Subject: Panel-washing robot and the cart that carries it

We wash ground-mounted solar farms under contract and build our own field equipment. We need a self-propelled robot that washes a row of panels, and a walk-behind electric cart that takes it from row to row and hands it over. One operator should manage both. We will build 40 sets a year.

Our rows measure 2565 mm up the slope over the module frames, give or take 15 mm. The frames are 30 to 40 mm deep. Slopes run from 15 to 30 degrees, and the low edge stands 1.25 to 1.6 m above grass. The whole row must come clean, right to both ends. The robot should be able to travel at 15 m/min and work 3.5 hours on a charge. A tanker feeds it water at 4 bar through a hose that drags with about 100 N; it may use 8 l/min. It stands on the modules, so keep it under 80 kg.

The cart carries the robot and 40 kg of spares. Packed for the road, the set must fit a trailer bed of 4.2 by 1.5 m, weigh under 400 kg and climb an 8 degree ramp. It is lashed down with straps of 2.5 kN. At the row it should go from its lowest to its highest position within 30 seconds, and stand safely with 3 degrees of lean. Use 24 V throughout.

Parts and labour should stay below EUR 15,000 a set.

Our shop welds, turns, mills, folds, saws and wires. Outside firms do castings, mouldings, extrusions, gears, laser cutting, forgings, coatings and circuit boards for us.

The designer's answer:

**What the rows and the trailer ask for**

The robot spans the row and runs sideways along it. The cart has to bring two short tracks level with the module frames, at any slope up to 30° and any low edge up to 1.6 m. It also has to fold down to trailer size.

The load cases are:
- Cradle: robot 71 kg (sum of its pieces), spares 40 kg and the cradle's own 30 kg or so, 141 kg in all.
- Ramp: about 361 kg with spares, at 8°.
- Straps: 2.5 kN down on each side.
- Hose: 100 N in normal use. If it snags, the low drive pulls with its rated 21 N m / 0.0625 m ≈ 335 N.

**Choices that set the layout**

| Question | Option | At the brief's limits | Result |
|---|---|---|---|
| Lift | One scissor stage | Arms of 1.75 m to reach a 1.6 m edge at 30° and 44° of arm angle; the 1.1 m chassis grows with them and is harder to turn at a row end | Lost |
| | Two stages | Arms of 1.0 m | Chosen |
| Brush shaft | One 2.76 m span | 25 mm square tube sags about 17 mm; bristle overlap is 5 mm | Lost |
| | Two halves and a middle bearing | Sags about 1 mm | Chosen |
| Bridge to the row | Fixed lips | Lift off or press on the modules as the unloaded cart springs up | Lost |
| | Hinged shoes, 250 long | Follow from 65 below the track to 125 above | Chosen |
| Hood | Moulded shell | Large tool, paid by 40 sets a year | Lost on cost |
| | Flat clear sheet, four bends | One simple form | Chosen |

The cost aim also puts two 12 V lead batteries in the cart, where their 35 kg sits low. The robot gets a 3.7 kg lithium pack, because its mass is limited.

**Lifting and tilting 141 kg**

Eight arms, 55 × 10 mm, form four welded frames. The deck's top travels from 0.69 to 1.83 m as the arms go from 7° to 44°.

- **Lift.** The worst point is the bottom, where the deck rises 9.3 mm per mm of rod. With the deck and half the scissor's mass, the load is about 196 kg: 196 × 9.81 × 9.3 = 17.9 kN. A self-contained electro-hydraulic actuator gives 21 kN at 7 mm/s.
- **Arms.** The lower outer pair is worst, as the lift starts with the cradle flat. The stage above pushes each arm's top end down with about 0.75 kN and outward with 7.5 kN. (750 N × 496 mm + 7500 N × 61 mm) over 4670 mm³ at the centre hole gives 178 MPa in bending, which S355 takes.
- **Heels.** Lowered, each arm rests on a heel 66 high. The deck's weight then goes straight down, and the rod, still 10 out, carries nothing on the road.
- **Tilt.** Flat is worst: 141 × 9.81 × 0.85 m = 1.18 kN m. A self-locking 6 kN screw actuator on at least 226 mm gives 1.36 kN m, over 0 to 36°.

**Moving the cart**

The ramp with 5% rolling resistance needs 361 × 9.81 × (0.139 + 0.05) = 670 N. The transaxle gives 2 × 75 N m / 0.2 m = 750 N at its peak, so it does short ramps only. Its brake gives 960 N, enough for 15° at this mass. Swivel locks on the castors keep the parked cart from swinging about its drive axle.

The straps hook into two arms. A beam on edge under both rails props them beside the hooks. The arm sees 84 MPa. The beam is weakest between the rails, 54 × 5 mm: 2.88 kN × 185 mm over 2430 mm³ gives 219 MPa, so it is S355.

**Hanging on the top edge**

Two guide wheels at the high end bear on the row's top edge, with 22 mm of tread on a 30 mm frame and the full 24 on a 40 mm one. The low pair sits on sprung arms that swing 21 mm each way, which covers the rows' 15 mm.

Each end has a 21 N m worm gearmotor and two belts to two 125 mm wheels. At 50 r/min that is 19.6 m/min. The worms hold the parked robot. Grip is the limit, not torque: at 30° each end presses with about 302 N, so the hose alone asks for a friction of 0.33 at the low end. Switches at the low guides report when one end lags.

The brush motor gives 11 N m at 300 r/min, or 69 N at the bristle tips. Its coupling takes 28 N m. Bearings and motor move down 6 mm in slots as the bristles wear. Four nozzles use 4 × 1.5 × √(4/3) = 6.9 l/min at 4 bar. A wire rope to a towing eye takes the hose's pull, so the thin water hose doesn't.

**Pieces for 40 sets a year**

Nearly everything is sawn, laser-cut, folded or turned.

| Pieces | Material | Process and what it asks |
|---|---|---|
| Chassis rails | S355 channel | Sawn, drilled in a jig, welded |
| Scissor arms | S355 | Laser; bush seats reamed in line after welding |
| Pivot shafts and pins | Hardened shaft steel | Ground stock, faced, zinc-plated |
| Rollers | Acetal | Turned |
| Deck top, battery tray | S235, 2 and 3 mm | Laser, folded; inside radius one thickness |
| Cradle beams and members | S355, S235 tube | Sawn square, welded |
| Carrier tubes, landing tracks | 6063 tube | Sawn, drilled, welded, anodised |
| Shoes, end plates | 5052, 4 mm | Laser, folded; holes near bends drilled afterwards |
| Robot rails | 6063 slot profile | Sawn, ends tapped |
| Covers, hood bands | 5052, 2 and 3 mm | Laser, folded, coated |
| Hood | Polycarbonate, 2 mm | Cut flat, bent hot |
| Wheel axles, brush journals | Stainless 303 | Turned; journals ground |
| Axle sleeves | 6061 | Turned, bearing seat at each end |

Welded frames scatter in width, so shim packs beside the pivots take it up. Actuators, transaxle, wheels, castors, gearmotors, bearings, brush segments, the hand brush, drivers and switches are bought.

**Wires, water and a common board**

A spiral cord climbs through the scissor to the tilt actuator. One harness runs along a robot rail through M25 glands. The valve and the hose fittings stay outside the electrical housings; only the spray pipe's capped end stands 14 mm into the high one. The same control board serves cart and robot. A stop button on each machine opens its contactor.

**Building and reaching it later**

The welded chassis gets its electrics, axle and wheels, then the tiller. The scissor frames go in from the front and above, then deck, cradle and carrier. The robot is built apart: rails, middle bearing, brush halves, then end units with their wheels, drives, hood and covers.

Brush segments are split, so they change from below with the shaft in place. Batteries slide out at the sides. A bolted prop holds the scissor at 22 to 23° for service.

**Check against the brief**

One change named below isn't in the model yet: it has no closed box for the spares. The hand brush isn't drawn either, as it is bought and travels loose.

| Target | Verdict |
|---|---|
| 40 sets a year | Not shown: no moulds or castings for our own pieces, but the shop hours have to be worked out for one set every 1.3 weeks |
| One operator | To be tested: the robot crosses by its own drives, but the force to steer about 360 kg by hand on grass has to be measured |
| 2565 ± 15 mm rows | To be tested on the longest rows: guides give 21 each way, and there they already stand at 15. The control lets the ends drift 10 mm apart, which takes a guide to 15 + 10 × 510 / 2565 = 17, so the lag switches close at about 18; at 15 they would hold the robot up all along such a row. Whether the last 1 mm covers the switches' scatter has to be tested, and so has the greater lag allowed on shorter rows |
| 15 to 30° | Met: 0 to 36° |
| Low edge 1.25 to 1.6 m | Met: 1.1 to 1.77 m at 30° |
| Clean to both ends | Met with a hand brush at the far end: the guides stop 15 short, so the robot leaves 255 + 15 − 40 = 230 mm unbrushed unless the row has run-out rails. The set includes a water-fed brush on a telescopic pole, 4 m open, and the operator washes that strip from the ground, at up to 2.9 m. From the low side this takes 2.6 m of slope and about 1 m down to the hands, 3.6 m. The brush has the robot's hose coupling and jets for at most 8 l/min at 4 bar, and takes over the hose once the robot is home |
| 15 m/min | Met by the drives, 19.6; grip on wet frames to be tested, up to (100 + 69 / 2) / 302 = 0.45 with the brush's drag; if the wheels slip, their treads must change |
| 3.5 h | To be tested; 25 Ah at an estimated 6 A is 4.2 h |
| 8 l/min at 4 bar | Met: 6.9 |
| Robot under 80 kg | Met by sum, 71 kg, though over its 60 kg budget |
| 40 kg of spares | Missed so far: lift and tilt bear the spares at the cradle's middle, but nothing holds them there, and at its high end they would overload the tilt, with about 1.5 kN m. A closed box must be fixed at the middle, below the brush, before release, and its own weight be added to the lift's, the tilt's and the ramp's loads. Its size and its opening have to be worked out first: that needs the list of spares, the flat cradle leaves only 176 mm between deck and bristles, with a cross member in between, and the box must open with the robot aboard |
| Trailer bed 4.2 × 1.5 m | Met: 3.78 × 1.35 m, over grips, handles, switch console and hanging shoes; the hand brush, at most 1.4 m long when closed, lies across the 0.42 m that is left |
| Under 400 kg | To be weighed: budget 280 kg, sum of pieces about 320 kg, and about 3 kg for the hand brush; with the spares about 363 kg, before their box |
| 8° ramp | Met at peak torque, for short ramps; the rated torque gives only 420 N, so the maker must state how long the motor bears its peak |
| 2.5 kN straps | Met by arms and beam; tyres and axle, at about 3.5 kN a wheel when strapped down, to be checked against their load ratings before release and tested |
| Lowest to highest in 30 s | Met if lift and tilt run together: 140 mm of rod at 7 mm/s, 20 s, and about 25 s for the tilt to 30° |
| 3° of lean | To be tested at full height with the robot run out 400 mm on its tracks, once the tipping angle there is worked out; a switch bars raising beyond 3° |
| 24 V | Met: 2 × 12 V in series in the cart, a 24 V pack in the robot |
| EUR 15,000 | Not costed: parts and labour have to be priced before release. Lead batteries, bent hood sheet and saw-and-laser pieces serve it |

One trade-off remains: the robot leaves over the tiller's far upright, so tables with a low edge under 1.1 m can't be served.

design.py (build123d, millimetres) builds the pieces and their assembly, and ends with product, the parts list, where each made piece names the folder of its shop programs. Its other words: bodies: what moves as one, the first standing still; joins: how the copies of a body hold; joints: a tree, each at 0 in the pose drawn; stops: copies that meet at the end of a range; loops: pins that close a linkage; couples: gears, screws, belts and cables; followers: pushed along until they touch; rolls: how it runs on the floor; springs: their two ends; cables: drawn only; order: each copy with the way it comes from, and how far; show: about six seconds of the product at work; along: threaded on before the wire is fixed; yearly: how many are made in a year; spec: the ratings, loads, sizes and flows of such a product; drives: what moves each axis; tools: tool points with their payload. Part 1 of 6:

FILE: design.py
"""Solar panel washing robot on its walk-behind transfer cart (scissor lift with a tilting cradle)."""

import math

from build123d import *


SIDES = (-1, 1)  # near, far
CLEAR = {3: 3.4, 4: 4.5, 5: 5.5, 6: 6.6, 8: 9, 10: 11, 12: 13}  # clearance holes, ISO 273
HEX = {3: 5.5, 6: 10, 8: 13, 10: 16, 12: 18}  # across flats, ISO 272
FLAT_TUBE = (60, 30, 2)  # tiller, hangers, cradle
SQUARE_TUBE = (60, 60, 3)
PLUG_HEAD = 5
LEAD_HOLE, GLAND_HOLE, POWER_HOLE = 12.5, 16.5, 25.5  # for M12, M16 and M25 x 1.5, EN 62444
GLANDS = {12: (7, 15, 8, 16.7, 22), 16: (10, 19, 8, 21.2, 25), 25: (17, 30, 10, 30, 30)}  # thickest cable, across flats, thread's length, dome, height
COVER_HOLE = 5  # for M4, with room for a folded cover's scatter
EDGE_BREAK = 0.3  # on the cut edges that a hand meets: brushed on long sheet pieces, filed on sawn tubes

# Scissor
ARM, ARM_W, ARM_T, ARM_ANGLE = 1000, 55, 10, 29
HEEL, HEEL_AT = (30, 20, 66), 455  # an arm's rest: root, tip and height, and its place from the centre pivot
FOOT_Z = 410  # the lower pivots above the ground
OUTER_Y, INNER_Y = 170, 156.5  # the arms' inner faces
PIN, PIN_HOLE, BUSH_D, BUSH_FLANGE, BUSH_PRESS = 20, 20.25, 23, 1.5, 0.04  # composite bush 20 x 23 x 11.5
HEAVY_TUBE, LIGHT_TUBE, SPACER_TUBE = (45, 8), (35, 2), (28, 3.5)
TIE_AT = 270  # the outer frames' cross tube, from the centre pivot
CATCH, CATCH_AT = (40, 28), -376
PROP_W, PROP_T, PROP_HOLES = 26, 6, (-440, -60)
ROLLER_D, ROLLER_W, ROLLER_HUB, ROLLER_L, ROLLER_CHAMFER = 50, 21, 32, 38.5, 4  # clear of a stock channel's scatter and root radius
SPACER_L = 38.5  # sawn to suit the welded frame
LIFT_BASE, LIFT_EYE = (20, 50), (-85, 82)  # the actuator's pins, from the foot and from the centre pivot
LIFT_LUG_T, LIFT_LUG_Y, LIFT_SHUT, LIFT_STROKE = 10, 18.5, 410, 150
WASHER_T = 3  # a pack of shim rings, stacked from 1 to 5 thick to suit the welded and coated frames
CIRCLIP = {12: (11.5, 1, 1.1), 15: (14.3, 1, 1.1), 20: (19, 1.2, 1.3)}  # DIN 471: groove, ring, groove width
CIRCLIP_LUGS = {12: (3.3, 1.8, 1.7, 3.4, 3.3), 15: (3.6, 2.2, 1.7, 3.4, 3.3), 20: (4, 2.6, 2, 4, 3.6)}  # lug height, back, plier hole, lug width, gap
PIN_END = 4  # shaft beyond what it holds

# Chassis
CHANNEL = (60, 30, 4)
CHASSIS_Y, RAIL_REAR, RAIL_FRONT = 225, -617, 490
POST, POST_H = (30, 30, 2), 141
REAR_BAR_T, JOINT_BOLTS, JOINT_BOLT_Z = 15, (-140, -50, 50, 140), 415
BUMPER_T, BUMPER_LEG, BUMPER_X, BUMPER_HOLES = 4, 44, 468, (-13, 13)
TIE_DOWN_X, TIE_DOWN, TIE_DOWN_T, TIE_DOWN_PITCH = 134, (50, 253), 10, 28
HOOK_HOLE, HOOK_AT = 20, 213  # for a strap's hook, from the rail's middle
LASH_T, LASH_H, LASH_EAR, LASH_Y = 5, 54, (45, 20), 400  # the beam under both tie-down arms: thickness, depth, its ears' tips and reach
AXLE_X, TYRE_D, TYRE_W, WHEEL_Y, LUGS = 282, 400, 100, 340, 14
AXLE_PAD, AXLE_PAD_Z, AXLE_BOLT, FOOT_T = (130, 40), 35, 48, 8
HALF_SHAFT, HUB_D, HUB_L, HUB_Y = 25, 45, 55, 295
HUB_CORNER, HUB_FLANGE_T, RIM_PCD, RIM_DISC = 15, 8, 125, 4
TRAY_REAR, TRAY_FRONT, TRAY_Z, TRAY_Y, TRAY_T, WALL_T, WALL_TOP = -330, -10, 152, 220, 3, 4, 372
TRAY_WINDOW, TRAY_SILL, BATTERY_LIFT = (290, 188), 10, 10  # a battery is lifted out of its nest and slides out through it
TRAY_DRAIN = (200, 110)  # under each battery
WALL_WINDOWS = ((100, 200, 170, 60), (165, 290, 70, 90))  # in the front wall, to both sides: place and size
BATTERY, BATTERY_X, BATTERY_GAP = (278, 175, 175), -170, 20  # EN 50342 case LB3
CLAMP, CLAMP_PITCH, NEST = (120, 50, 4), 90, (300, 392, 4)
POLE_CLAMP, FUSE_BLOCK, POLE_IN = (28, 28, 30), (40, 40, 46), 18
BOX, BOX_Z, BOX_T, BOX_EAR, GASKET_LAP = (320, 172, 68), 282, 2, 20, 4
BOX_SCREWS = (-55, 55)
WALL_GLANDS = {"lift": -135, "motor plus": -105, "motor minus": -75, "minus": -45, "brake": -15, "tilt": 15, "control": 70, "plus": 110}
COVER_GLANDS, COVER_LEADS, GLAND_Z = {"console": 138}, {"throttle": 108, "direction": -108, "release": -138}, 352  # M16, M12
FRONT_WAYS, AERIAL_AT = ("motor plus", "motor minus", "brake"), (20, 222)  # the cables that go on through the front wall; the transmitter's place on the cover

# Tiller
TILLER_Y, TILLER_FOOT, TILLER_L, TILLER_ANGLE = 365, (-648, 353), 553, 18
UPRIGHT_AT, UPRIGHT_L, UPRIGHT_ANGLE = 500, 560, 61
CASTOR_X, CASTOR_Y, CASTOR_D, CASTOR_W, CASTOR_TRAIL = -695, 240, 260, 85, 50
CASTOR_AHEAD, CASTOR_SWIVEL = 35, -45  # the swivel's place ahead of the beam's middle, and its turn as it stands
CASTOR_BEAM, CASTOR_BEAM_Z = (80, 50, 3), 365
CASTOR_PLATE, CASTOR_HOLES, CASTOR_PLATE_T, PAD_T = (140, 110), (105, 80), 4, 10  # top plate size 3, EN 12532
LOCK_PIN, LOCK_AT, LOCK_DROP, LOCK_TRAVEL = 6, (45, 71), 21.5, 7  # a castor's swivel lock: its pin, and its housing behind the swivel
JOINT_PLATE = (340, 95, 8)
BAR, BAR_RISE, BAR_R, BAR_BEND, BAR_END = (25, 2), 259, 80, 83, 222
BAR_IN, BAR_BACK, BAR_BOLTS = 140, 12, (30, 110)
GRIP_D, GRIP_L, POD_AT = 33, 120, 138
CONSOLE_L, CONSOLE_Y, CONSOLE_SWITCHES, CONSOLE_GLAND = 103, 367, (56, 72), 64
STUB, STUB_L, STUB_AT = (22, 2), 90, 365
TILLER_HOLE, UPRIGHT_HOLE_AT, TILLER_HOLE_AT = 20, 170, 150  # cable ways
CAP_T, CAP_CABLE, CAP_HOLE = 2, 16, 9  # the cable's place and hole in an upright's cap

# Deck and cradle; u runs up the cradle from the tilt axis, w stands square to it
DECK_REAR, DECK_FRONT, DECK_Y, DECK_H, DECK_T = -545, 550, 290, 45, 2
TRACK_REAR, TRACK_FRONT = -585, 470
TILT_X, TILT_Z, TILT = -470, 1265, 28
BRACKET_W, BRACKET_H, BRACKET_T, BRACKET_R = 120, 135, 10, 40
DECK_BEAM, DECK_BEAM_X = (40, 40, 2), 115
REAR_BEAM_X, OUTRIGGER_DROP = -520, 21  # these carry the tilt brackets' load to the tracks
TILT_BASE, TILT_EYE = (60, 1450), (90, 222)
TILT_PIN, TILT_LUG_T, TILT_LUG_Y, TILT_LUG_R, TILT_SHUT, TILT_STROKE = 12, 8, 16.5, 18, 442, 150
DECK_CABLE = (-185, -55)
CORD, CORD_PITCH = ((-80, 470), (-77, 795), (-55, 1030), (-72, 1190), (-185, 1350)), 42  # the spiral cord to the deck
CRADLE_Y, CRADLE_W, CRADLE_LOW, CRADLE_HIGH, CRADLE_CAP = 315, 218, -138, 1678, 22
LEG_W, LEG_Y = 60, 305
LEG_WING = (25, 20)  # spreads the leg's moment along the beam's thin wall
THRUST_U, CROSS_U = 20, (970, 1600)
REST_L = 65
KEEPER, KEEPER_U, KEEPER_W, KEEPER_PITCH = (1060, 45, 3), 875, 286, 910
KEEPER_GAP, KEEPER_SLOT = 3, 4  # shimmed room beside the carrier, and its bolts' play along it
CARRIER, LANDING, STOP_POST, STOP_POST_H = (40, 40, 3), (50, 50, 3), (25, 25), 214
LANDING_U, LANDING_NEAR = (-365, 2150), -375
LANDING_FAR, TRAVEL = 645, 400  # the tracks' reach toward the row
# The robot leaves over the tiller's far upright, so the cart lets it go only at tables whose low edge is 1.1 m high or more; the lift's lower part is for transport.
# To dock, it is lowered until both shoes lie on the row's frame, with the cheek against the top edge and the tracks up to 20 above the row.
# The shoes are flaps: each follows the row by its own weight, to 65 under its track as the cart springs back, and to 125 over it if the cart is lowered too far.
SHOE, SHOE_T, SHOE_SECTION, SHOE_TONGUE = 250, 4, (41, 30), 50  # length from the pivot, thickness, the folded channel, and what lies on the row
SHOE_PIVOT, SHOE_PIN, SHOE_GAP, SHOE_DROP = (12, 19), 8, 8, 15  # behind the track's end and under its top; the gap to the track; the angle at which it hangs
CHEEK, CHEEK_FLARE = 42, (30, 35)  # the cheek's depth, and its flare's length and angle
BUFFER = (25, 30)
LATCH, LATCH_U, LATCH_TAIL, LATCH_WASHER, LATCH_SPRING = (120, 30, 8), -200, 20, 7.5, 0.7  # keeps the robot on the cart in transport
INDEX_AT, INDEX_PIN, INDEX_TRAVEL, INDEX_THREAD = 12, 4, 4, (8, 15)  # the latch's plunger stands this far up and along from the pivot

# Robot; h is the height above the plane that its wheels run on
ROBOT_U, HOOD_HALF, BAND_PITCH = 850, 1380, 730
SIDE_Y, SHOULDER_H, TOP_Y, TOP_H = 320, 120, 60, 350  # the gable section of hood, bands and covers
RAIL, RAIL_Y, RAIL_H = 40, 300, 52
SLOT, SLOT_LIP, SLOT_DEEP, SLOT_WIDE, RAIL_CORE, RAIL_THREAD = 8.2, 4.5, 12.2, 20, 6.8, 25  # slot 8 of the 40 series
PLATE_T, FLOOR_H = 4, 26
MIDDLE_SCREWS, MIDDLE_FLANGE, MIDDLE_WINDOWS = (26, 52), (64, 76), ((265, 130, 70), (82, 400, 44))  # windows: height, length, width
LOW_DEPTH, HIGH_DEPTH = 123, 166  # housings, from the end plate's outer face
COVER_T, COVER_WALL, COVER_LIP, COVER_H, COVER_SCREW_H = 2, 4, 10, 31, 62
SEAL_T, SEAL_GAP = 3, 2  # foam, squeezed by a third
STAY, STAY_SCREW, STAY_THREAD = (10, 20), 13, 10  # bars under the covers' slants; their end screw lies this far under the cover
HOOD_T, HOOD_R, HOOD_GAP, HOOD_FOOT = 2, 6, 1, 63
BAND_W, BAND_T, BAND_FOOT, BAND_SCREW, RIVET_Y, RIVET_U = 45, 3, (64, 44), 20, 170, 11
RIVET_HOLE = 5.1  # for a blind rivet 4.8; the powder closes it to 4.9
BRUSH_H, BRUSH_D, SEGMENT_L, SEGMENTS = 155, 320, 157, 8
BRUSH_SET = 6  # bearings and motor go down this far in slots, to set the bristles' 5 of overlap as they wear
SEGMENT_GAP, SEGMENT_SLIT, SEGMENT_SCREW = 1, 0.6, 17.5  # between segments, between their two shells, and the shells' screws from the axis
STRIPE, STRIPE_AT, STRIPE_PITCH, STRIPE_FLARE = (60, 24, 14), (-170, 46), 36, 20  # fixed brushes on the middle plate
TUFT_RINGS, TUFTS, TUFT_T, BRUSH_CORE, SPLAY = 4, 18, 30, 50, 54
BRUSH_TUBE, BRUSH_FROM, BRUSH_L, BRUSH_BOLT, JOURNAL, JOURNAL_SEAT, JOURNAL_IN = (25, 25, 2.5), 42, 1300, 17, 20, 20.25, 58
UNIT_BOLTS, UNIT_FLANGE, UNIT_H, UNIT_GRUB, JOURNAL_FIT = 90, 12, 33.3, 29, 19.96  # UCFL204
AXLE_Y, RUNNER_D, RUNNER_W, AXLE_D, AXLE_MID = 212.5, 125, 40, 15, 20
BEARING_D, BEARING_W, BEARING_PRESS = 35, 11, 0.02  # 6202-2RS
SLEEVE_D, SLEEVE_BORE, SLEEVE_SPIGOT, SLEEVE_FLANGE, SLEEVE_PCD, SLEEVE_IN = 45, 30, 42, (70, 10), 57, 0.5
PULLEY_TEETH, BELT_PITCH, BELT_W, BELTS = 30, 5, 15, (400, 790)  # HTD 5M
PULLEY_AT, PULLEY_W, PULLEY_L = 7, 20, 40.5
KEY = {15: (5, 5, 32, 3), 20: (6, 6, 14, 3.5), 25: (8, 7, 32, 4)}  # DIN 6885: width, height, length, depth in the shaft
STANDOFF, MOTOR_PLATE_T, STANDOFFS = 50, 6, ((-58, 48), (58, 48), (-100, 255), (100, 255))
MOTOR_PLATE = ((-200, 38), (165, 38), (165, 200), (60, 325), (-60, 325), (-200, 180))
TRAVEL_HOLES, TRAVEL_HOLE = ((-25, 52), (25, 52), (-25, -72), (25, -72)), 10  # the motor shifts 2 each way, to set both belts
MOTOR_WASHER, UNIT_WASHER = (6.4, 17, 3), (10.5, 30, 2.5)  # DIN 7349, ISO 7093
BRUSH_HOLES, BRUSH_PILOT, MOTOR_FLANGE = ((-35, 62), (35, 62), (-35, -90), (35, -90)), 50, 6
COUPLING, COUPLING_AT, COUPLING_HUB, SHAFT_IN, KEY_IN = (38, 50), 1, 18, 17, 9  # each shaft ends 1 short of the disc; its key lies this far from its end
GUIDE_D, GUIDE_W, GUIDE_Y, GUIDE_H, GUIDE_PIN, GUIDE_BODY, GUIDE_CHAMFER = 150, 28, 255, -34, 12, 18, 2  # 22 of tread bears on a module frame 30 deep
GUIDE_BRACKET_T, GUIDE_SCREW, STUB_THREAD, PACKER = 6, 30, 24, (90, 36, 8)
SWING, SWING_ARM, SWING_T, SWING_R, SWING_LUG = 12, 100, 8, 14, 45  # the low guides swing 12 degrees, or 21, each way on sprung arms
SWING_SLEEVE, SWING_WASHER, SWING_CAP = (8.2, 12, 10.3), (12.5, 24, 2), (8.4, 24, 2)  # bore, outside, height
SPRING, SPRING_FREE, SPRING_COILS = (2, 14, 108), 82, 30  # wire, outside, fitted length; 70 N, or 32 at the wheel
SPRING_HOOK, SPRING_EYE = 4, 7  # the holes for its hooks, and their distance from the edge
SENSOR_Y, SENSOR_H, SENSOR_L, SENSOR_NOSE = 345, 79, 60, 8  # in line with the wheels, 90 ahead of the guides; the face is 71 over the running plane
SENSOR_BRACKET, SENSOR_SCREW = (40, 12, 3), 12  # width, reach below its screws, thickness
PROBE, PROBE_NUT = 12, (17, 4)  # inductive switches, M12 x 1
HOME_L, HOME_GAP, HOME_UP, HOME_SCREWS = 34, 6, 32, (-53, -29)  # a home switch looks at its stop post, from above the buffer; its bracket's screws lie beside the buffer
SKEW_L, SKEW_NOSE, SKEW_AT = 60, 29, (257, 46)  # a skew switch looks at a low guide's nut, which comes to 5 from it on the arm's stop
PIPE, PIPE_Y, PIPE_H, PIPE_OUT, NOZZLE_U, GROMMET_HOLE = (16, 1), 210, 185, 12, (-1110, -365, 365, 1110), 22
VALVE_L, VALVE_PORT, VALVE_SCREW, PIPE_IN, HOSE, NOZZLE_HOLE = 62, 46, 8, 15, (10, 1.5), 5
HARNESS_GLAND, SENSOR_GLAND, HOME_GLAND, VALVE_GLAND = (280, 98), (250, 145), (274, 98), (175, 140)
HOSE_AT, HOSE_DOWN, CLIP_AT = (290, 64), 115, 160  # the hose runs down the low plate's wet face and along under its floor
HOSE_BEND_H, HOSE_LEAN, HOSE_TAIL, LANYARD = -30, 14, 75, 140  # where the hose turns toward the ground, and how it hangs from there
EYE_AT, EYE_RING, EYE_COLLAR, EYE_THREAD = (180, 38), (36, 20), (20, 6), (8, 13)  # the towing eye in the low housing's floor, DIN 580
ROPE, NECK = 3, (15, 10)  # the tether, and the coupling's groove for it: diameter and place
RADIO_AT, SOCKET_AT, SWITCH_AT = (-150, 85), (-60, 85), (20, 85)  # in the low housing's floor
STOP_Y, STOP_Z = 255, 95  # on the low cover's far slant
HANDLE_Y, HANDLE_H, HANDLE_OUT = 140, 48, 62
BOARD, BOARD_HOLES, BOARD_LIFT = (100, 70, 1.6), (90, 60), 8
BOARD_PLUGS = {"supply": (-27, -28), "link": (-4, -28), "driver 1": (13, -28), "driver 2": (29, -28),
               "panel": (-26, 28), "command": (-2, 28), "output": (17, 28), "level": (31, 28), "left": (-44, 0), "right": (44, 0)}

# The hose's clip, as sold
P_CLIP_D = 10  # diameter of the cable, pipe or hose that it holds
P_CLIP_W = 12  # width of the steel band
P_CLIP_T = 0.8  # thickness of the band
P_CLIP_LINER = 1.5  # thickness of the rubber under the band
P_CLIP_BEND = 1.5  # inner radius of the upper leg's bend
P_CLIP_HOLE = 5.3  # screw hole
P_CLIP_HX = 13.0  # from the bundle's axis to the screw
P_CLIP_END = 19.0  # from the bundle's axis to the legs' end
P_CLIP_RUN = 5.34  # straight rubber on the lower leg
P_CLIP_ARC = 285  # how far the rubber goes round the loop
P_CLIP_WIDE = 14.4  # width over the rubber

# Electric modules: length, width, height, and where they sit on their plates
DRIVER, CONTROLLER, CONTACTOR, CHARGER, PACK = (70, 44, 25), (110, 80, 42), (56, 44, 40), (180, 90, 50), (225, 125, 60)
EAR, EAR_T = 12, 3
WALL_MODULES = {"controller": (-75, 241), "lift driver": (-105, 306), "tilt driver": (-5, 306), "contactor": (95, 306), "board": (80, 242), "level": (11, 250)}
LOW_MODULES = {"pack": (-66, 122), "contactor": (-35, 216), "driver": (85, 216), "board": (0, 281)}
HIGH_MODULES = {"brush driver": (-110, 192), "driver": (0, 275)}
CHARGER_Z = 290


def sin(angle):
    return math.sin(math.radians(angle))


def cos(angle):
    return math.cos(math.radians(angle))


def at(origin, z=(0, 0, 1), x=None):
    """A place by its origin and the way that its z and x point."""
    return Plane(origin=origin, z_dir=z, x_dir=x or ((0, 1, 0) if abs(z[0]) > 0.9 else (1, 0, 0))).location


def across(x, y, z, way=1):
    """A place whose z points across the cart: 1 to the far side, -1 to the near side."""
    return at((x, y, z), (0, way, 0), (1, 0, 0))


def upright(x, y, z, t):
    """A place for a plate t thick that stands lengthwise, centred on y."""
    return across(x, y + t / 2, z, -1)


def spot(frame, x=0, y=0, z=0):
    return (frame * Pos(x, y, z)).position


def aimed(start, end):
    """A place at start whose z points at end, with y across the cart."""
    way = (end - start).normalized()
    return at(start, tuple(way), (way.Z, 0, -way.X))


def lift_length(angle):
    """The lift actuator's length from pin to pin, with the arms at angle."""
    return (spot(Rot(0, angle, 0), LIFT_EYE[0], 0, LIFT_EYE[1]) - spot(Rot(0, -angle, 0), LIFT_BASE[0] - ARM / 2, 0, LIFT_BASE[1])).length


# Sizes and places that follow
SPAN, RISE = ARM * cos(ARM_ANGLE), ARM * sin(ARM_ANGLE)
TOP_Z = FOOT_Z + 2 * RISE
REST_ANGLE = math.degrees(math.asin(2 * (ARM_W + HEEL[2]) / ARM)) / 2  # the arms lie on each other's heels
DECK_Z = TOP_Z + CHANNEL[0] / 2 + DECK_T
RAIL_BOTTOM, RAIL_MID = FOOT_Z - CHANNEL[0] / 2, CHASSIS_Y - CHANNEL[1] / 2
REAR_X = RAIL_REAR - POST[0]
AXLE_Z = TYRE_D / 2
PAD_Z = CASTOR_BEAM_Z - CASTOR_BEAM[1] / 2 - PAD_T
CASTOR_DROP = PAD_Z - CASTOR_D / 2
BATTERY_Z = TRAY_Z + TRAY_T
MITRE = 90 - (UPRIGHT_ANGLE - TILLER_ANGLE)
ARM_FACE = OUTER_Y + ARM_T
CARRIER_W = CRADLE_W + FLAT_TUBE[0]
CARRIER_Y = CRADLE_Y + FLAT_TUBE[1] / 2 - KEEPER_GAP - CARRIER[0] / 2
KEEPER_BOLT_W = CARRIER_W + CARRIER[1] / 2
LATCH_Y = CARRIER_Y + CARRIER[0] / 2
PLANE_W = CARRIER_W + LANDING[1]
SLANT = math.degrees(math.atan2(TOP_H - SHOULDER_H, SIDE_Y - TOP_Y))
AXLE_H = RUNNER_D / 2
OVERHANG = [HOOD_HALF - abs(u - ROBOT_U) for u in LANDING_U]  # end plate to wheel: low, high
WHEEL_U = [u - ROBOT_U for u in LANDING_U]
GUIDE_U = [u + e * (LANDING[0] + GUIDE_D) / 2 for u, e in zip(WHEEL_U, SIDES)]
RAIL_UNDER = RAIL_H - RAIL / 2
SWING_Y, SWING_H = GUIDE_Y - SWING_ARM, RAIL_UNDER - PACKER[2]  # the arms' pivots, on the brackets' top faces
BELT_SPANS = [(length - PULLEY_TEETH * BELT_PITCH) / 2 for length in BELTS]
DRIVE_X = (BELT_SPANS[1] ** 2 - BELT_SPANS[0] ** 2) / (4 * AXLE_Y)
DRIVE_H = AXLE_H + math.sqrt(BELT_SPANS[0] ** 2 - (AXLE_Y - DRIVE_X) ** 2)
BELT_ANGLES = [math.degrees(math.atan2(AXLE_H - DRIVE_H, x - DRIVE_X)) for x in (AXLE_Y, -AXLE_Y)]
PITCH_R = PULLEY_TEETH * BELT_PITCH / (2 * math.pi)
MOTOR_S = STANDOFF + MOTOR_PLATE_T
SHOULDER_S = PULLEY_AT + PULLEY_L
BRUSH_BOLTS = (BRUSH_FROM + BRUSH_BOLT, BRUSH_FROM + BRUSH_L - BRUSH_BOLT)
JOURNAL_U = BRUSH_FROM + BRUSH_L - JOURNAL_IN
DRIVE_JOURNAL_L = HOOD_HALF + PLATE_T + COUPLING_AT + SHAFT_IN - JOURNAL_U
TAIL_JOURNAL_L = HOOD_HALF - JOURNAL_U
SEGMENT_FROM = BRUSH_FROM + (BRUSH_L - SEGMENTS * SEGMENT_L) / 2
CRADLE_PIN_Y = (DECK_Y + LEG_Y + ARM_T) / 2
STOP_POST_U, STOP_POST_Y = [u - (LANDING[0] + STOP_POST[0]) / 2 for u in LANDING_U], -SIDE_Y - BUFFER[1] - STOP_POST[1] / 2
BOX_FACE = SEAL_GAP + BOX[2]
GRIPS = {"middle": 2 * (ARM_FACE + WASHER_T) + 0.4, "fixed": 2 * (CHASSIS_Y + WASHER_T) + 0.4, "lift": 2 * (LIFT_LUG_Y + LIFT_LUG_T + WASHER_T) + 0.4,
         "cradle": LEG_Y + ARM_T - DECK_Y + 2 * WASHER_T + 0.4, "tilt": 2 * (TILT_LUG_Y + TILT_LUG_T) + 1.5}
ROLLER_FROM = ARM_FACE + BUSH_FLANGE + 0.2
ROLLER_END = ROLLER_FROM + ROLLER_L
CROSS_L = 2 * CRADLE_Y - FLAT_TUBE[1]
CARRIER_FROM = LANDING_U[0] + LANDING[0] / 2
MIDDLE_JOURNAL_L = 2 * (BRUSH_FROM + JOURNAL_IN)
JOURNAL_KEY = DRIVE_JOURNAL_L - KEY_IN
PIPE_FROM, PIPE_TO = VALVE_L - PIPE_IN - HOOD_HALF, HOOD_HALF + PLATE_T + PIPE_OUT
MOTOR_SHAFT_FROM = COUPLING_AT + COUPLING[1] - SHAFT_IN
MOTOR_KEY = MOTOR_SHAFT_FROM + KEY_IN
COUPLING_GRUBS = (COUPLING_HUB / 2, COUPLING[1] - COUPLING_HUB / 2)
SHOE_ROOT = SHOE_PIVOT[0] + SHOE_GAP
SHOE_PIN_AT = (LANDING[0] / 2, SHOE_PIVOT[1] - LANDING[1] / 2, LANDING_FAR - LANDING_NEAR - SHOE_PIVOT[0])  # in a track
SHOE_RISE = math.degrees(math.atan2(SHOE_PIVOT[1], SHOE_PIVOT[0]) - math.acos(SHOE_ROOT / math.hypot(*SHOE_PIVOT)))  # over level, until its root meets the track's end

LOWER_OUTER, LOWER_INNER, UPPER_OUTER, UPPER_INNER = [Pos(0, 0, FOOT_Z + RISE * stage) * Rot(0, way * ARM_ANGLE, 0) for stage in (0.5, 1.5) for way in SIDES]
CRADLE = Pos(TILT_X, 0, TILT_Z) * Rot(0, -TILT, 0)
ROBOT = CRADLE * Pos(ROBOT_U, 0, PLANE_W)
LATCH_PLACE = CRADLE * at((LATCH_U, LATCH_Y, KEEPER_BOLT_W), (0, 1, 0), (0, 0, 1))
LOW, HIGH = ENDS = [ROBOT * at((e * (HOOD_HALF + PLATE_T), 0, 0), (e, 0, 0), (0, e, 0)) for e in SIDES]  # x across, y = h, z outward
MIDDLE = ROBOT * at((-PLATE_T / 2, 0, 0), (1, 0, 0))
BRUSH = [ROBOT * at((0, 0, BRUSH_H), (e, 0, 0), (0, e, 0)) for e in SIDES]
TILLER = Pos(TILLER_FOOT[0], 0, TILLER_FOOT[1]) * Rot(0, TILLER_ANGLE - 90, 0)
UPRIGHT = Pos(spot(TILLER, FLAT_TUBE[0] / 2, 0, UPRIGHT_AT)) * Rot(0, UPRIGHT_ANGLE - 90, 0) * Pos(0, 0, UPRIGHT_L)  # at its top
BARS = [UPRIGHT * Pos(-BAR_BACK, s * TILLER_Y, -BAR_IN) for s in SIDES]
BAR_ENDS = [bar * Pos(-BAR_R, 0, BAR_RISE) * Rot(0, -BAR_BEND, 0) * Pos(BAR_R, 0, BAR_END) for bar in BARS]
CONSOLE = UPRIGHT * across((FLAT_TUBE[0] + SQUARE_TUBE[0]) / 2, -CONSOLE_Y, -SQUARE_TUBE[1] / 2, -1)
STUB_PLACE = UPRIGHT * at((-FLAT_TUBE[0] / 2, TILLER_Y, -STUB_AT), (-1, 0, 0), (0, 0, 1))
WALL = at((TRAY_REAR, 0, 0), (-1, 0, 0), (0, -1, 0))  # the tray's rear wall, seen from the control box
FRONT_WALL = at((TRAY_FRONT, 0, 0), (1, 0, 0))
HUBS = [across(AXLE_X, s * HUB_Y, AXLE_Z, s) for s in SIDES]
CASTORS = [Pos(CASTOR_X + CASTOR_AHEAD, s * CASTOR_Y, PAD_Z) for s in SIDES]
FORKS = [place * Rot(0, 0, CASTOR_SWIVEL) for place in CASTORS]
LOCK = at((0, 0, -LOCK_DROP), (-1, 0, 0))  # on a castor's swivel, along its lock's pin
CASTOR_WHEELS = [fork * across(-CASTOR_TRAIL, 0, -CASTOR_DROP) for fork in FORKS]
LIFT_PINS = spot(LOWER_OUTER, LIFT_BASE[0] - ARM / 2, 0, LIFT_BASE[1]), spot(LOWER_INNER, LIFT_EYE[0], 0, LIFT_EYE[1])
TILT_PINS = Vector(TILT_BASE[0], 0, TILT_BASE[1]), spot(CRADLE, TILT_EYE[0], 0, TILT_EYE[1])
LIFT, TILTER = aimed(*LIFT_PINS), aimed(*TILT_PINS)
LIFT_OUT, TILT_OUT = lift_length(ARM_ANGLE) - LIFT_SHUT, (TILT_PINS[1] - TILT_PINS[0]).length - TILT_SHUT
LIFT_DOWN = lift_length(REST_ANGLE) - lift_length(ARM_ANGLE)  # the rod is still 10 out, and carries nothing
SHOE_PIVOTS = [CRADLE * Pos(u, LANDING_FAR - SHOE_PIVOT[0], PLANE_W - SHOE_PIVOT[1]) for u in LANDING_U]
PIVOTS = [(0, FOOT_Z + RISE / 2), (-SPAN / 2, FOOT_Z + RISE), (SPAN / 2, FOOT_Z + RISE), (0, FOOT_Z + 1.5 * RISE)]
AXLES = [end * Pos(x, AXLE_H, 0) for end in ENDS for x in (AXLE_Y, -AXLE_Y)]
AXLE_OVERHANG = [e for e in OVERHANG for _ in SIDES]
DRIVES = [end * Pos(DRIVE_X, DRIVE_H, 0) for end in ENDS]
GUIDES = [ROBOT * Pos(u, s * GUIDE_Y, 0) for u in GUIDE_U for s in SIDES]
SWINGS = [ROBOT * Pos(GUIDE_U[0], s * SWING_Y, SWING_H) for s in SIDES]
UP = (Align.CENTER, Align.CENTER, Align.MIN)
DOWN = (Align.CENTER, Align.CENTER, Align.MAX)


# Forms that several pieces share

def box_tube(section, length):
    w, h, wall = section
    with BuildPart() as tube:
        with BuildSketch():
            RectangleRounded(w, h, 1.5 * wall)
            RectangleRounded(w - 2 * wall, h - 2 * wall, wall / 2, mode=Mode.SUBTRACT)
        extrude(amount=length)
    return tube.part


def round_tube(section, length):
    with BuildPart() as tube:
        with BuildSketch():
            Circle(section[0] / 2)
            Circle(section[0] / 2 - section[1], mode=Mode.SUBTRACT)
        extrude(amount=length)
    return tube.part


def channel(start, end):
    w, h, wall = CHANNEL
    with BuildPart() as bar:
        with BuildSketch(Plane.YZ.offset(start)):
            Rectangle(w, h, align=(Align.CENTER, Align.MIN))
            with Locations((0, wall)):
                Rectangle(w - 2 * wall, h, align=(Align.CENTER, Align.MIN), mode=Mode.SUBTRACT)
        extrude(amount=end - start)
    return bar.part


def drill(d, depth, *places):
    """Holes in the piece being built, each from its place against that place's z."""
    with Locations(*places):
        Cylinder(d / 2, depth, align=DOWN, mode=Mode.SUBTRACT)


def through(d, *points):
    """Holes right through a plate that lies on XY."""
    drill(d, 40, *[(x, y, 20) for x, y in points])


def slots(d, rise, *points):
    """Slots right through a plate that lies on XY, each from its point to rise above it."""
    with BuildSketch() as outline:
        with Locations(*[(x, y + rise / 2) for x, y in points]):
            SlotCenterToCenter(abs(rise), d, rotation=90)
    extrude(outline.sketch, amount=20, both=True, mode=Mode.SUBTRACT)


def turned(points):
    """A round piece from its half section, (radius, z)."""
    with BuildPart() as piece:
        with BuildSketch(Plane.XZ):
            with BuildLine():
                Polyline(*points, close=True)
            make_face()
        revolve(axis=Axis.Z)
    return piece.part


def bent(plane, points, t, r=None):
    """The section of a folded sheet from its middle line; the inside radius is one thickness unless given."""
    with BuildSketch() as section:
        with BuildLine():
            FilletPolyline(*points, radius=(r or t) + t / 2)
        trace(line_width=t)
    return plane * section.sketch


def flange(edge, outward, length, t, height):
    """A flange folded up from a sheet on XY: its outer face lies at edge, the middle of its length."""
    plane = Plane(origin=edge, x_dir=outward, z_dir=Vector(outward).cross(Vector(0, 0, 1)))
    extrude(bent(plane, [(-3 * t, t / 2), (-t / 2, t / 2), (-t / 2, height)], t), amount=length / 2, both=True)


def break_edges(t, size):
    """Chamfers both rims of the outline and the windows of the sheet being built, t thick. Size 0 leaves them as the laser cuts them."""
    def square(edge):
        a, b = [face.normal_at(edge @ 0.5) for face in faces() if edge in face.edges()]
        return a.dot(b) < 0.5

    if size:
        chamfer([edge for edge in edges() if not edge.is_closed and edge.length > t + 0.01 and square(edge)], size)


def break_ends():
    """Chamfers both rims at the sawn ends of the tube being built along z."""
    ends = faces().sort_by(Axis.Z)
    chamfer(ends[0].edges() + ends[-1].edges(), EDGE_BREAK)


def gable(out, low, side=SIDE_Y):
    """The gable section, grown by out, from the height low on one side to the same on the other."""
    y, rise = side + out, sin(SLANT) / cos(SLANT)
    top = TOP_Y + out * sin(SLANT / 2) / cos(SLANT / 2)
    half = [(y, low), (y, TOP_H + out - (y - top) * rise), (top, TOP_H + out)]
    return half + [(-a, b) for a, b in reversed(half)]


def grid(length, width):
    return [(a * length / 2, b * width / 2) for a in SIDES for b in SIDES]


def ears(module, centre):
    return [(centre[0] + s * (module[0] + EAR) / 2, centre[1]) for s in SIDES]


def moved(points, centre):
    return [(centre[0] + x, centre[1] + y) for x, y in points]


def groove(d, z, way):
    """The half section of a circlip groove that starts at z and runs toward way."""
    root, _, width = CIRCLIP[d]
    return [(d / 2, z), (root / 2, z), (root / 2, z + way * width), (d / 2, z + way * width)]


def keyway(d, z):
    """A keyway on the +x side of a shaft, centred at z."""
    width, _, length, depth = KEY[d]
    with BuildSketch(Plane.YZ.offset(d / 2 - depth)) as slot:
        with Locations((0, z)):
            SlotOverall(length, width, rotation=90)
    extrude(slot.sketch, amount=2 * depth, mode=Mode.SUBTRACT)


def keyed_bore(d, play=0.04):
    width, height, _, depth = KEY[d]
    Cylinder((d + play) / 2, 400, mode=Mode.SUBTRACT)
    Box(d / 2 - depth + height + 0.3, width + play, 400, align=(Align.MIN, Align.CENTER, Align.CENTER), mode=Mode.SUBTRACT)


# Chassis

def make_chassis_rail():
    with BuildPart() as rail:
        add(channel(RAIL_REAR, RAIL_FRONT))
        through(PIN_HOLE, (SPAN / 2, 0))
        through(CLEAR[8], *[(BUMPER_X, y) for y in BUMPER_HOLES])
        drill(CLEAR[8], CHANNEL[2], *[across(TIE_DOWN_X + a * TIE_DOWN_PITCH / 2, s * CHANNEL[0] / 2, CHANNEL[1] / 2, s) for a in SIDES for s in SIDES])
    return rail.part


def make_corner_post():
    return box_tube(POST, POST_H)


def make_rear_bar():
    with BuildPart() as bar:
        with BuildSketch():
            Rectangle(2 * (CHASSIS_Y - POST[1]), CHANNEL[0])
        extrude(amount=REAR_BAR_T)
        through(10, *[(y, JOINT_BOLT_Z - FOOT_Z) for y in JOINT_BOLTS])
    return bar.part


def make_axle_hanger():
    return box_tube(FLAT_TUBE, RAIL_BOTTOM - AXLE_Z - AXLE_PAD_Z - FOOT_T)


def make_hanger_foot():
    with BuildPart() as foot:
        with BuildSketch():
            RectangleRounded(*AXLE_PAD, 5)
        extrude(amount=FOOT_T)
        through(CLEAR[10], (-AXLE_BOLT, 0), (AXLE_BOLT, 0))
        through(8.5, (0, 0))  # drains the hanger
    return foot.part


def make_battery_tray(edge=EDGE_BREAK):
    length, height = TRAY_FRONT - TRAY_REAR, RAIL_BOTTOM - TRAY_Z
    with BuildPart() as tray:
        y = TRAY_Y - TRAY_T / 2
        extrude(bent(Plane.YZ, [(-y, height), (-y, TRAY_T / 2), (y, TRAY_T / 2), (y, height)], TRAY_T), amount=length / 2, both=True)
        with BuildSketch(Plane.XZ):
            with Locations((0, TRAY_SILL + TRAY_WINDOW[1] / 2)):
                RectangleRounded(*TRAY_WINDOW, 10)
        extrude(amount=TRAY_Y + 1, both=True, mode=Mode.SUBTRACT)
        with BuildSketch():
            with GridLocations(0, BATTERY[1] + BATTERY_GAP, 1, 2):
                RectangleRounded(*TRAY_DRAIN, 20)
        extrude(amount=TRAY_T, mode=Mode.SUBTRACT)
        through(CLEAR[8], *[(BATTERY_X - (TRAY_REAR + TRAY_FRONT) / 2 + s * CLAMP_PITCH / 2, 0) for s in SIDES])
        break_edges(TRAY_T, edge)
    return tray.part


def tray_wall():
    with BuildPart() as wall:
        with BuildSketch():
            with Locations((0, BATTERY_Z)):
                Rectangle(2 * (TRAY_Y - TRAY_T), WALL_TOP - BATTERY_Z, align=(Align.CENTER, Align.MIN))
        extrude(amount=-WALL_T)
        chamfer(wall.edges().filter_by(Axis.Z), 8)
    return wall.part


def make_rear_wall(edge=EDGE_BREAK):
    with BuildPart() as wall:
        add(tray_wall())
        sizes = {"controller": CONTROLLER, "lift driver": DRIVER, "tilt driver": DRIVER, "contactor": CONTACTOR}
        through(4, *[hole for name, size in sizes.items() for hole in ears(size, WALL_MODULES[name])])
        through(3, *moved(grid(*BOARD_HOLES), WALL_MODULES["board"]))
        through(4, *moved(box_screws(), (0, BOX_Z)))
        through(GLAND_HOLE, WALL_MODULES["level"], *[(x, GLAND_Z) for x in WALL_GLANDS.values()])
        break_edges(WALL_T, edge)
    return wall.part


def make_front_wall(edge=EDGE_BREAK):
    with BuildPart() as wall:
        add(tray_wall())
        through(4, *ears(CHARGER, (0, CHARGER_Z)))
        through(GROMMET_HOLE, *[(-WALL_GLANDS[name], GLAND_Z) for name in FRONT_WAYS])
        with BuildSketch():
            for y, z, width, height in WALL_WINDOWS:
                with Locations((-y, z), (y, z)):
                    RectangleRounded(width, height, 15)
        extrude(amount=-WALL_T, mode=Mode.SUBTRACT)
        break_edges(WALL_T, edge)
    return wall.part


def box_screws():
    return [(s * (BOX[0] / 2 + BOX_EAR - 7), z) for s in SIDES for z in BOX_SCREWS]


def make_control_cover(edge=EDGE_BREAK):
    (length, width, depth), t = BOX, BOX_T
    with BuildPart() as cover:
        x, ear = (length - t) / 2, length / 2 + BOX_EAR
        hat = [(-ear, depth - t / 2), (-x, depth - t / 2), (-x, t / 2), (x, t / 2), (x, depth - t / 2), (ear, depth - t / 2)]
        extrude(bent(Plane.XZ, hat, t), amount=width / 2, both=True)
        drill(COVER_HOLE, t, *[(x, y, depth) for x, y in box_screws()])
        through(GLAND_HOLE, *[(-x, z - BOX_Z) for x, z in ((0, GLAND_Z), AERIAL_AT, (COVER_GLANDS["console"], GLAND_Z))])  # for the horn, the transmitter and the console's cable
        through(LEAD_HOLE, *[(-x, GLAND_Z - BOX_Z) for x in COVER_LEADS.values()])
        break_edges(t, edge)
    return cover.part


def make_cover_side():
    """Welded all round into the control cover's top and bottom, which closes its corners."""
    with BuildPart() as side:
        with BuildSketch() as outline:
            Rectangle(BOX[0] - 2 * BOX_T, BOX[2] - BOX_T, align=(Align.CENTER, Align.MIN))
            fillet(outline.vertices().group_by(Axis.Y)[-1], BOX_T)
        extrude(amount=BOX_T)
    return side.part


def make_box_gasket():
    """Closed-cell foam under the control cover's rim and ears, at its free thickness"""
    with BuildPart() as gasket:
        with BuildSketch():
            RectangleRounded(BOX[0] + 2 * BOX_EAR, BOX[1] + 2 * GASKET_LAP, 4)
            RectangleRounded(BOX[0] - 2 * GASKET_LAP, BOX[1] - 2 * GASKET_LAP, 4, mode=Mode.SUBTRACT)
        extrude(amount=SEAL_T)
        through(COVER_HOLE, *box_screws())
    return gasket.part


def make_battery_clamp():
    with BuildPart() as clamp:
        with BuildSketch():
            RectangleRounded(*CLAMP[:2], 8)
        extrude(amount=CLAMP[2])
        through(CLEAR[8], (-CLAMP_PITCH / 2, 0), (CLAMP_PITCH / 2, 0))
    return clamp.part


def make_battery_nest(edge=EDGE_BREAK):
    with BuildPart() as nest:
        with BuildSketch():
            RectangleRounded(*NEST[:2], 12)
            with GridLocations(0, BATTERY[1] + BATTERY_GAP, 1, 2):
                RectangleRounded(BATTERY[0] + 0.8, BATTERY[1] + 0.8, 8, mode=Mode.SUBTRACT)
        extrude(amount=NEST[2])
        through(CLEAR[8], (-CLAMP_PITCH / 2, 0), (CLAMP_PITCH / 2, 0))
        break_edges(NEST[2], edge)
    return nest.part


def make_bumper(edge=EDGE_BREAK):
    t, y = BUMPER_T, CHASSIS_Y + BUMPER_T / 2
    with BuildPart() as bumper:
        extrude(bent(Plane.XZ, [(-y, BUMPER_LEG), (-y, t / 2), (y, t / 2), (y, BUMPER_LEG)], t), amount=CHANNEL[0] / 2, both=True)
        drill(CLEAR[8], t, *[at((s * (CHASSIS_Y + t), z, RAIL_FRONT + 2 * t - BUMPER_X), (s, 0, 0)) for s in SIDES for z in BUMPER_HOLES])
        break_edges(t, edge)
    return bumper.part


def make_tie_down_arm():
    width, length = TIE_DOWN
    with BuildPart() as arm:
        with BuildSketch():
            with Locations((0, length / 2 - CHANNEL[1] / 2)):
                RectangleRounded(width, length, 6)
        extrude(amount=TIE_DOWN_T)
        through(CLEAR[8], (-TIE_DOWN_PITCH / 2, 0), (TIE_DOWN_PITCH / 2, 0))
        through(HOOK_HOLE, (0, HOOK_AT))
    return arm.part


def make_lashing_beam(edge=EDGE_BREAK):
    """On edge under both rails. Its ears prop the tie-down arms beside their hooks, so that a strap neither bends an arm nor twists a rail"""
    bottom, top, beside, seat = WALL_TOP - LASH_H, RAIL_BOTTOM + CHANNEL[0], CHASSIS_Y + 7, CHASSIS_Y - CHANNEL[1] - 5
    half = [(beside, bottom), (LASH_Y, top - LASH_EAR[1]), (LASH_Y, top), (LASH_Y - LASH_EAR[0], top), (beside, RAIL_BOTTOM), (seat, RAIL_BOTTOM), (seat - 20, WALL_TOP)]
    with BuildPart() as beam:
        with BuildSketch() as outline:
            Polygon(*half, *[(-y, z) for y, z in reversed(half)], align=None)
            fillet(outline.vertices(), 5)
        extrude(amount=LASH_T / 2, both=True)
        break_edges(LASH_T, edge)
    return beam.part


def hub_profile():
    r, bore = HUB_D / 2, HALF_SHAFT / 2 + 0.02
    return [(bore + 1, 0), (r - 1, 0), (r, 1), (r, HUB_L - 1), (r - 1, HUB_L), (bore + 0.5, HUB_L), (bore, HUB_L - 0.5), (bore, 1)]


def make_hub_boss():
    with BuildPart() as boss:
        add(turned(hub_profile()))
        keyed_bore(HALF_SHAFT)
    return boss.part


def make_hub_flange():
    """A square, with a wheel bolt in each corner"""
    side = RIM_PCD * cos(45) + 2 * HUB_CORNER
    with BuildPart() as plate:
        with BuildSketch():
            RectangleRounded(side, side, HUB_CORNER, rotation=45)
            Circle(HUB_D / 2 + 0.15, mode=Mode.SUBTRACT)
            with PolarLocations(RIM_PCD / 2, 4):
                Circle(CLEAR[12] / 2, mode=Mode.SUBTRACT)
        extrude(amount=HUB_FLANGE_T)
    return plate.part


# Tiller

def make_tiller_tube():
    with BuildPart() as tube:
        add(box_tube(FLAT_TUBE, TILLER_L))
        break_ends()
        drill(TILLER_HOLE, FLAT_TUBE[2] + 1, *[at((FLAT_TUBE[0] / 2, 0, z), (1, 0, 0)) for z in (TILLER_HOLE_AT, UPRIGHT_AT)])
        drill(6, FLAT_TUBE[2], at((-FLAT_TUBE[0] / 2, 0, 10), (-1, 0, 0)))  # drain
    return tube.part


def make_tiller_upright():
    """Its mitre stays as sawn: it is welded all round to the tiller tube."""
    with BuildPart() as tube:
        with Locations((0, 0, -UPRIGHT_L - FLAT_TUBE[0])):
            add(box_tube(FLAT_TUBE, UPRIGHT_L + FLAT_TUBE[0]))
        break_ends()
        split(bisect_by=Plane((0, 0, -UPRIGHT_L), z_dir=(sin(MITRE), 0, cos(MITRE))))
        drill(CLEAR[8], FLAT_TUBE[1], *[across(-BAR_BACK, FLAT_TUBE[1] / 2, z - BAR_IN) for z in BAR_BOLTS])
        drill(TILLER_HOLE, FLAT_TUBE[2] + 1, at((FLAT_TUBE[0] / 2, 0, -UPRIGHT_HOLE_AT), (1, 0, 0)))
    return tube.part


def make_tube_cap():
    with BuildPart() as cap:
        with BuildSketch():
            RectangleRounded(FLAT_TUBE[0] - 2, FLAT_TUBE[1] - 2, 2)
        extrude(amount=CAP_T)
    return cap.part


def make_upright_cap():
    with BuildPart() as cap:
        add(make_tube_cap())
        through(BAR[0] + 0.6, (-BAR_BACK, 0))
        with Locations((6 - BAR_BACK, 0, 0)):
            Box(FLAT_TUBE[0], FLAT_TUBE[0], 3 * CAP_T, align=(Align.MAX, Align.CENTER, Align.CENTER), mode=Mode.SUBTRACT)
        through(CAP_HOLE, (CAP_CABLE, 0))
    return cap.part


def make_castor_beam():
    with BuildPart() as beam:
        add(box_tube(CASTOR_BEAM, 2 * TILLER_Y - FLAT_TUBE[1]))
        break_ends()
        middle, under = TILLER_Y - FLAT_TUBE[1] / 2, CASTOR_BEAM[1] / 2
        drill(6, CASTOR_BEAM[2], across(0, under, middle))  # vent and drain
        drill(12, CASTOR_BEAM[2], *[across(CASTOR_AHEAD - CASTOR_HOLES[0] / 2, under, middle + s * CASTOR_Y + a * CASTOR_HOLES[1] / 2) for s in SIDES for a in SIDES])  # room for the screws' tips
    return beam.part


def make_castor_pad():
    with BuildPart() as pad:
        with BuildSketch():
            RectangleRounded(*CASTOR_PLATE, 10)
        extrude(amount=PAD_T)
        through(10, *grid(*CASTOR_HOLES))
    return pad.part


def make_joint_plate(edge=EDGE_BREAK):
    length, height, t = JOINT_PLATE
    with BuildPart() as plate:
        with BuildSketch():
            with Locations((0, CHANNEL[0] / 2 - height / 2)):
                RectangleRounded(length, height, 8)
        extrude(amount=t)
        through(CLEAR[10], *[(y, JOINT_BOLT_Z - FOOT_Z) for y in JOINT_BOLTS])
        break_edges(t, edge)
    return plate.part


def make_handlebar():
    with BuildPart() as bar:
        with BuildLine(Plane.XZ) as path:
            Line((0, 0), (0, BAR_RISE))
            CenterArc((-BAR_R, BAR_RISE), BAR_R, 0, BAR_BEND)
            PolarLine((BAR_R * (cos(BAR_BEND) - 1), BAR_RISE + BAR_R * sin(BAR_BEND)), BAR_END, 90 + BAR_BEND)
        with BuildSketch():
            Circle(BAR[0] / 2)
            Circle(BAR[0] / 2 - BAR[1], mode=Mode.SUBTRACT)
        sweep(path=path.wire())
        drill(CLEAR[8], 2 * BAR[0], *[across(0, BAR[0], z) for z in BAR_BOLTS])
    return bar.part

def make_console():
    half, wall = SQUARE_TUBE[0] / 2, SQUARE_TUBE[2]
    with BuildPart() as console:
        add(box_tube(SQUARE_TUBE, CONSOLE_L))
        drill(6.2, wall, *[across(0, half, z) for z in CONSOLE_SWITCHES])
        drill(GLAND_HOLE, wall, across(0, -half, CONSOLE_GLAND, -1))
    return console.part


def make_console_end():
    with BuildPart() as end:
        with BuildSketch():
            RectangleRounded(SQUARE_TUBE[0] - 2, SQUARE_TUBE[1] - 2, 3.5)
            Circle(22.3 / 2, mode=Mode.SUBTRACT)  # IEC 60947-5-1 panel hole
        extrude(amount=CAP_T)
    return end.part


def make_lever_stub():
    return round_tube(STUB, STUB_L)


# Scissor

def make_arm(edge=EDGE_BREAK):
    """Its heel lies beside a joint between the stages. Lowered, the heels stand on the parallel arms, and take the deck's weight straight down to the chassis at all four corners."""
    root, tip, high = HEEL
    with BuildPart() as arm:
        with BuildSketch() as outline:
            SlotCenterToCenter(ARM, ARM_W)
            with Locations((HEEL_AT, ARM_W / 2)):
                Polygon((-root / 2, 0), (root / 2, 0), (tip / 2, high), (-tip / 2, high), align=None)
            fillet([corner for corner in outline.vertices() if abs(corner.X - HEEL_AT) < root], 4)
            with GridLocations(ARM / 2, 0, 3, 1):
                Circle(BUSH_D / 2, mode=Mode.SUBTRACT)
        extrude(amount=ARM_T)
        break_edges(ARM_T, edge)
    return arm.part


def make_prop_arm(edge=EDGE_BREAK):
    with BuildPart() as arm:
        add(make_arm(edge))
        through(10, *[(x, 0) for x in PROP_HOLES])
    return arm.part


def make_service_prop(edge=EDGE_BREAK):
    """Drawn stowed. Swung up about its lower screw and screwed to the catch, it holds the arms at 22 degrees."""
    with BuildPart() as prop:
        with BuildSketch():
            with Locations((sum(PROP_HOLES) / 2, 0)):
                RectangleRounded(PROP_HOLES[1] - PROP_HOLES[0] + 40, PROP_W, 5)
        extrude(amount=PROP_T)
        through(CLEAR[10], *[(x, 0) for x in PROP_HOLES])
        break_edges(PROP_T, edge)
    return prop.part


def make_prop_catch():
    with BuildPart() as catch:
        with BuildSketch():
            Rectangle(*CATCH, align=(Align.CENTER, Align.MAX))
        extrude(amount=ARM_T)
        fillet(catch.edges().filter_by(Axis.Z).group_by(Axis.Y)[0], 4)
        through(10, (0, -CATCH[1] / 2))  # takes the prop's upper screw
    return catch.part


def make_foot_tube():
    return round_tube(HEAVY_TUBE, 2 * OUTER_Y)


def make_centre_tube():
    return round_tube(HEAVY_TUBE, 2 * INNER_Y)


def make_outer_tie():
    return round_tube(LIGHT_TUBE, 2 * OUTER_Y)


def make_inner_tie():
    return round_tube(LIGHT_TUBE, 2 * INNER_Y)


def lift_lug(eye):
    reach, ring, tip = math.hypot(*eye), HEAVY_TUBE[0] / 2 + 10, PIN + 2
    lean = math.degrees(math.acos((ring - tip) / reach))
    way = math.degrees(math.atan2(eye[1], eye[0]))
    with BuildPart() as lug:
        with BuildSketch():
            Circle(ring)
            with Locations(eye):
                Circle(tip)
            flanks = [(x + r * cos(way + s * lean), y + r * sin(way + s * lean)) for s, (x, y), r in ((-1, (0, 0), ring), (-1, eye, tip), (1, eye, tip), (1, (0, 0), ring))]
            Polygon(*flanks, align=None)
        extrude(amount=LIFT_LUG_T)
        through(HEAVY_TUBE[0] + 0.4, (0, 0))
        through(PIN_HOLE, eye)
    return lug.part


def make_base_lug():
    return lift_lug(LIFT_BASE)


def make_rod_lug():
    return lift_lug(LIFT_EYE)


def pin_profile(d, grip):
    """A pin with a circlip groove at each end of its grip."""
    end, r = grip / 2 + PIN_END, d / 2
    half = [*groove(d, grip / 2, 1), (r, end - 1), (r - 1, end), (0, end)]
    return [(a, -z) for a, z in reversed(half)] + half


def make_middle_shaft():
    return turned(pin_profile(PIN, GRIPS["middle"]))


def make_fixed_shaft():
    return turned(pin_profile(PIN, GRIPS["fixed"]))


def make_lift_pin():
    return turned(pin_profile(PIN, GRIPS["lift"]))


def make_cradle_pin():
    return turned(pin_profile(PIN, GRIPS["cradle"]))


def make_tilt_pin():
    return turned(pin_profile(TILT_PIN, GRIPS["tilt"]))


def rod_profile(d, length):
    return [(0, 0), (d / 2 - 1, 0), (d / 2, 1), (d / 2, length - 1), (d / 2 - 1, length), (0, length)]


def make_roller_shaft():
    return turned(rod_profile(PIN, 2 * ROLLER_END))


def roller_profile():
    r, hub, bore = ROLLER_D / 2, ROLLER_HUB / 2, PIN / 2 + 0.1
    return [(bore + 0.5, 0), (r - ROLLER_CHAMFER, 0), (r, ROLLER_CHAMFER), (r, ROLLER_W - 1), (r - 1, ROLLER_W), (hub, ROLLER_W), (hub, ROLLER_L - 0.5), (hub - 0.5, ROLLER_L), (bore + 0.5, ROLLER_L), (bore, ROLLER_L - 0.5), (bore, 0.5)]


def make_roller():
    return turned(roller_profile())


def make_pivot_spacer():
    return round_tube(SPACER_TUBE, SPACER_L)


def make_arm_spacer():
    return round_tube(SPACER_TUBE, OUTER_Y - INNER_Y - 0.5)


# Deck

def make_deck_top(edge=EDGE_BREAK):
    t, length = DECK_T, DECK_FRONT - DECK_REAR - 2 * DECK_T
    with BuildPart() as front:
        flange((DECK_FRONT, 0, 0), (1, 0, 0), 2 * DECK_Y - 4 * t - 1, t, DECK_H)
        break_edges(t, edge)
    with BuildPart() as top:
        y = DECK_Y - t / 2
        extrude(bent(Plane.YZ.offset(DECK_REAR), [(-y, DECK_H), (-y, t / 2), (y, t / 2), (y, DECK_H)], t), amount=length, dir=(1, 0, 0))
        through(TILLER_HOLE, (DECK_CABLE[0], -DECK_CABLE[1]))
        with BuildSketch(Plane.XZ.offset(DECK_Y)):
            with Locations((SPAN / 2, DECK_H)):
                SlotCenterToCenter(2 * (DECK_H - DECK_Z + TOP_Z), PIN + 6, rotation=90)  # lets the fixed shaft in
        extrude(amount=-t, mode=Mode.SUBTRACT)
        break_edges(t, edge)
        add(front.part)
    return top.part


def make_deck_track():
    with BuildPart() as track:
        add(channel(TRACK_REAR, TRACK_FRONT))
        through(PIN_HOLE, (SPAN / 2, 0))
    return track.part
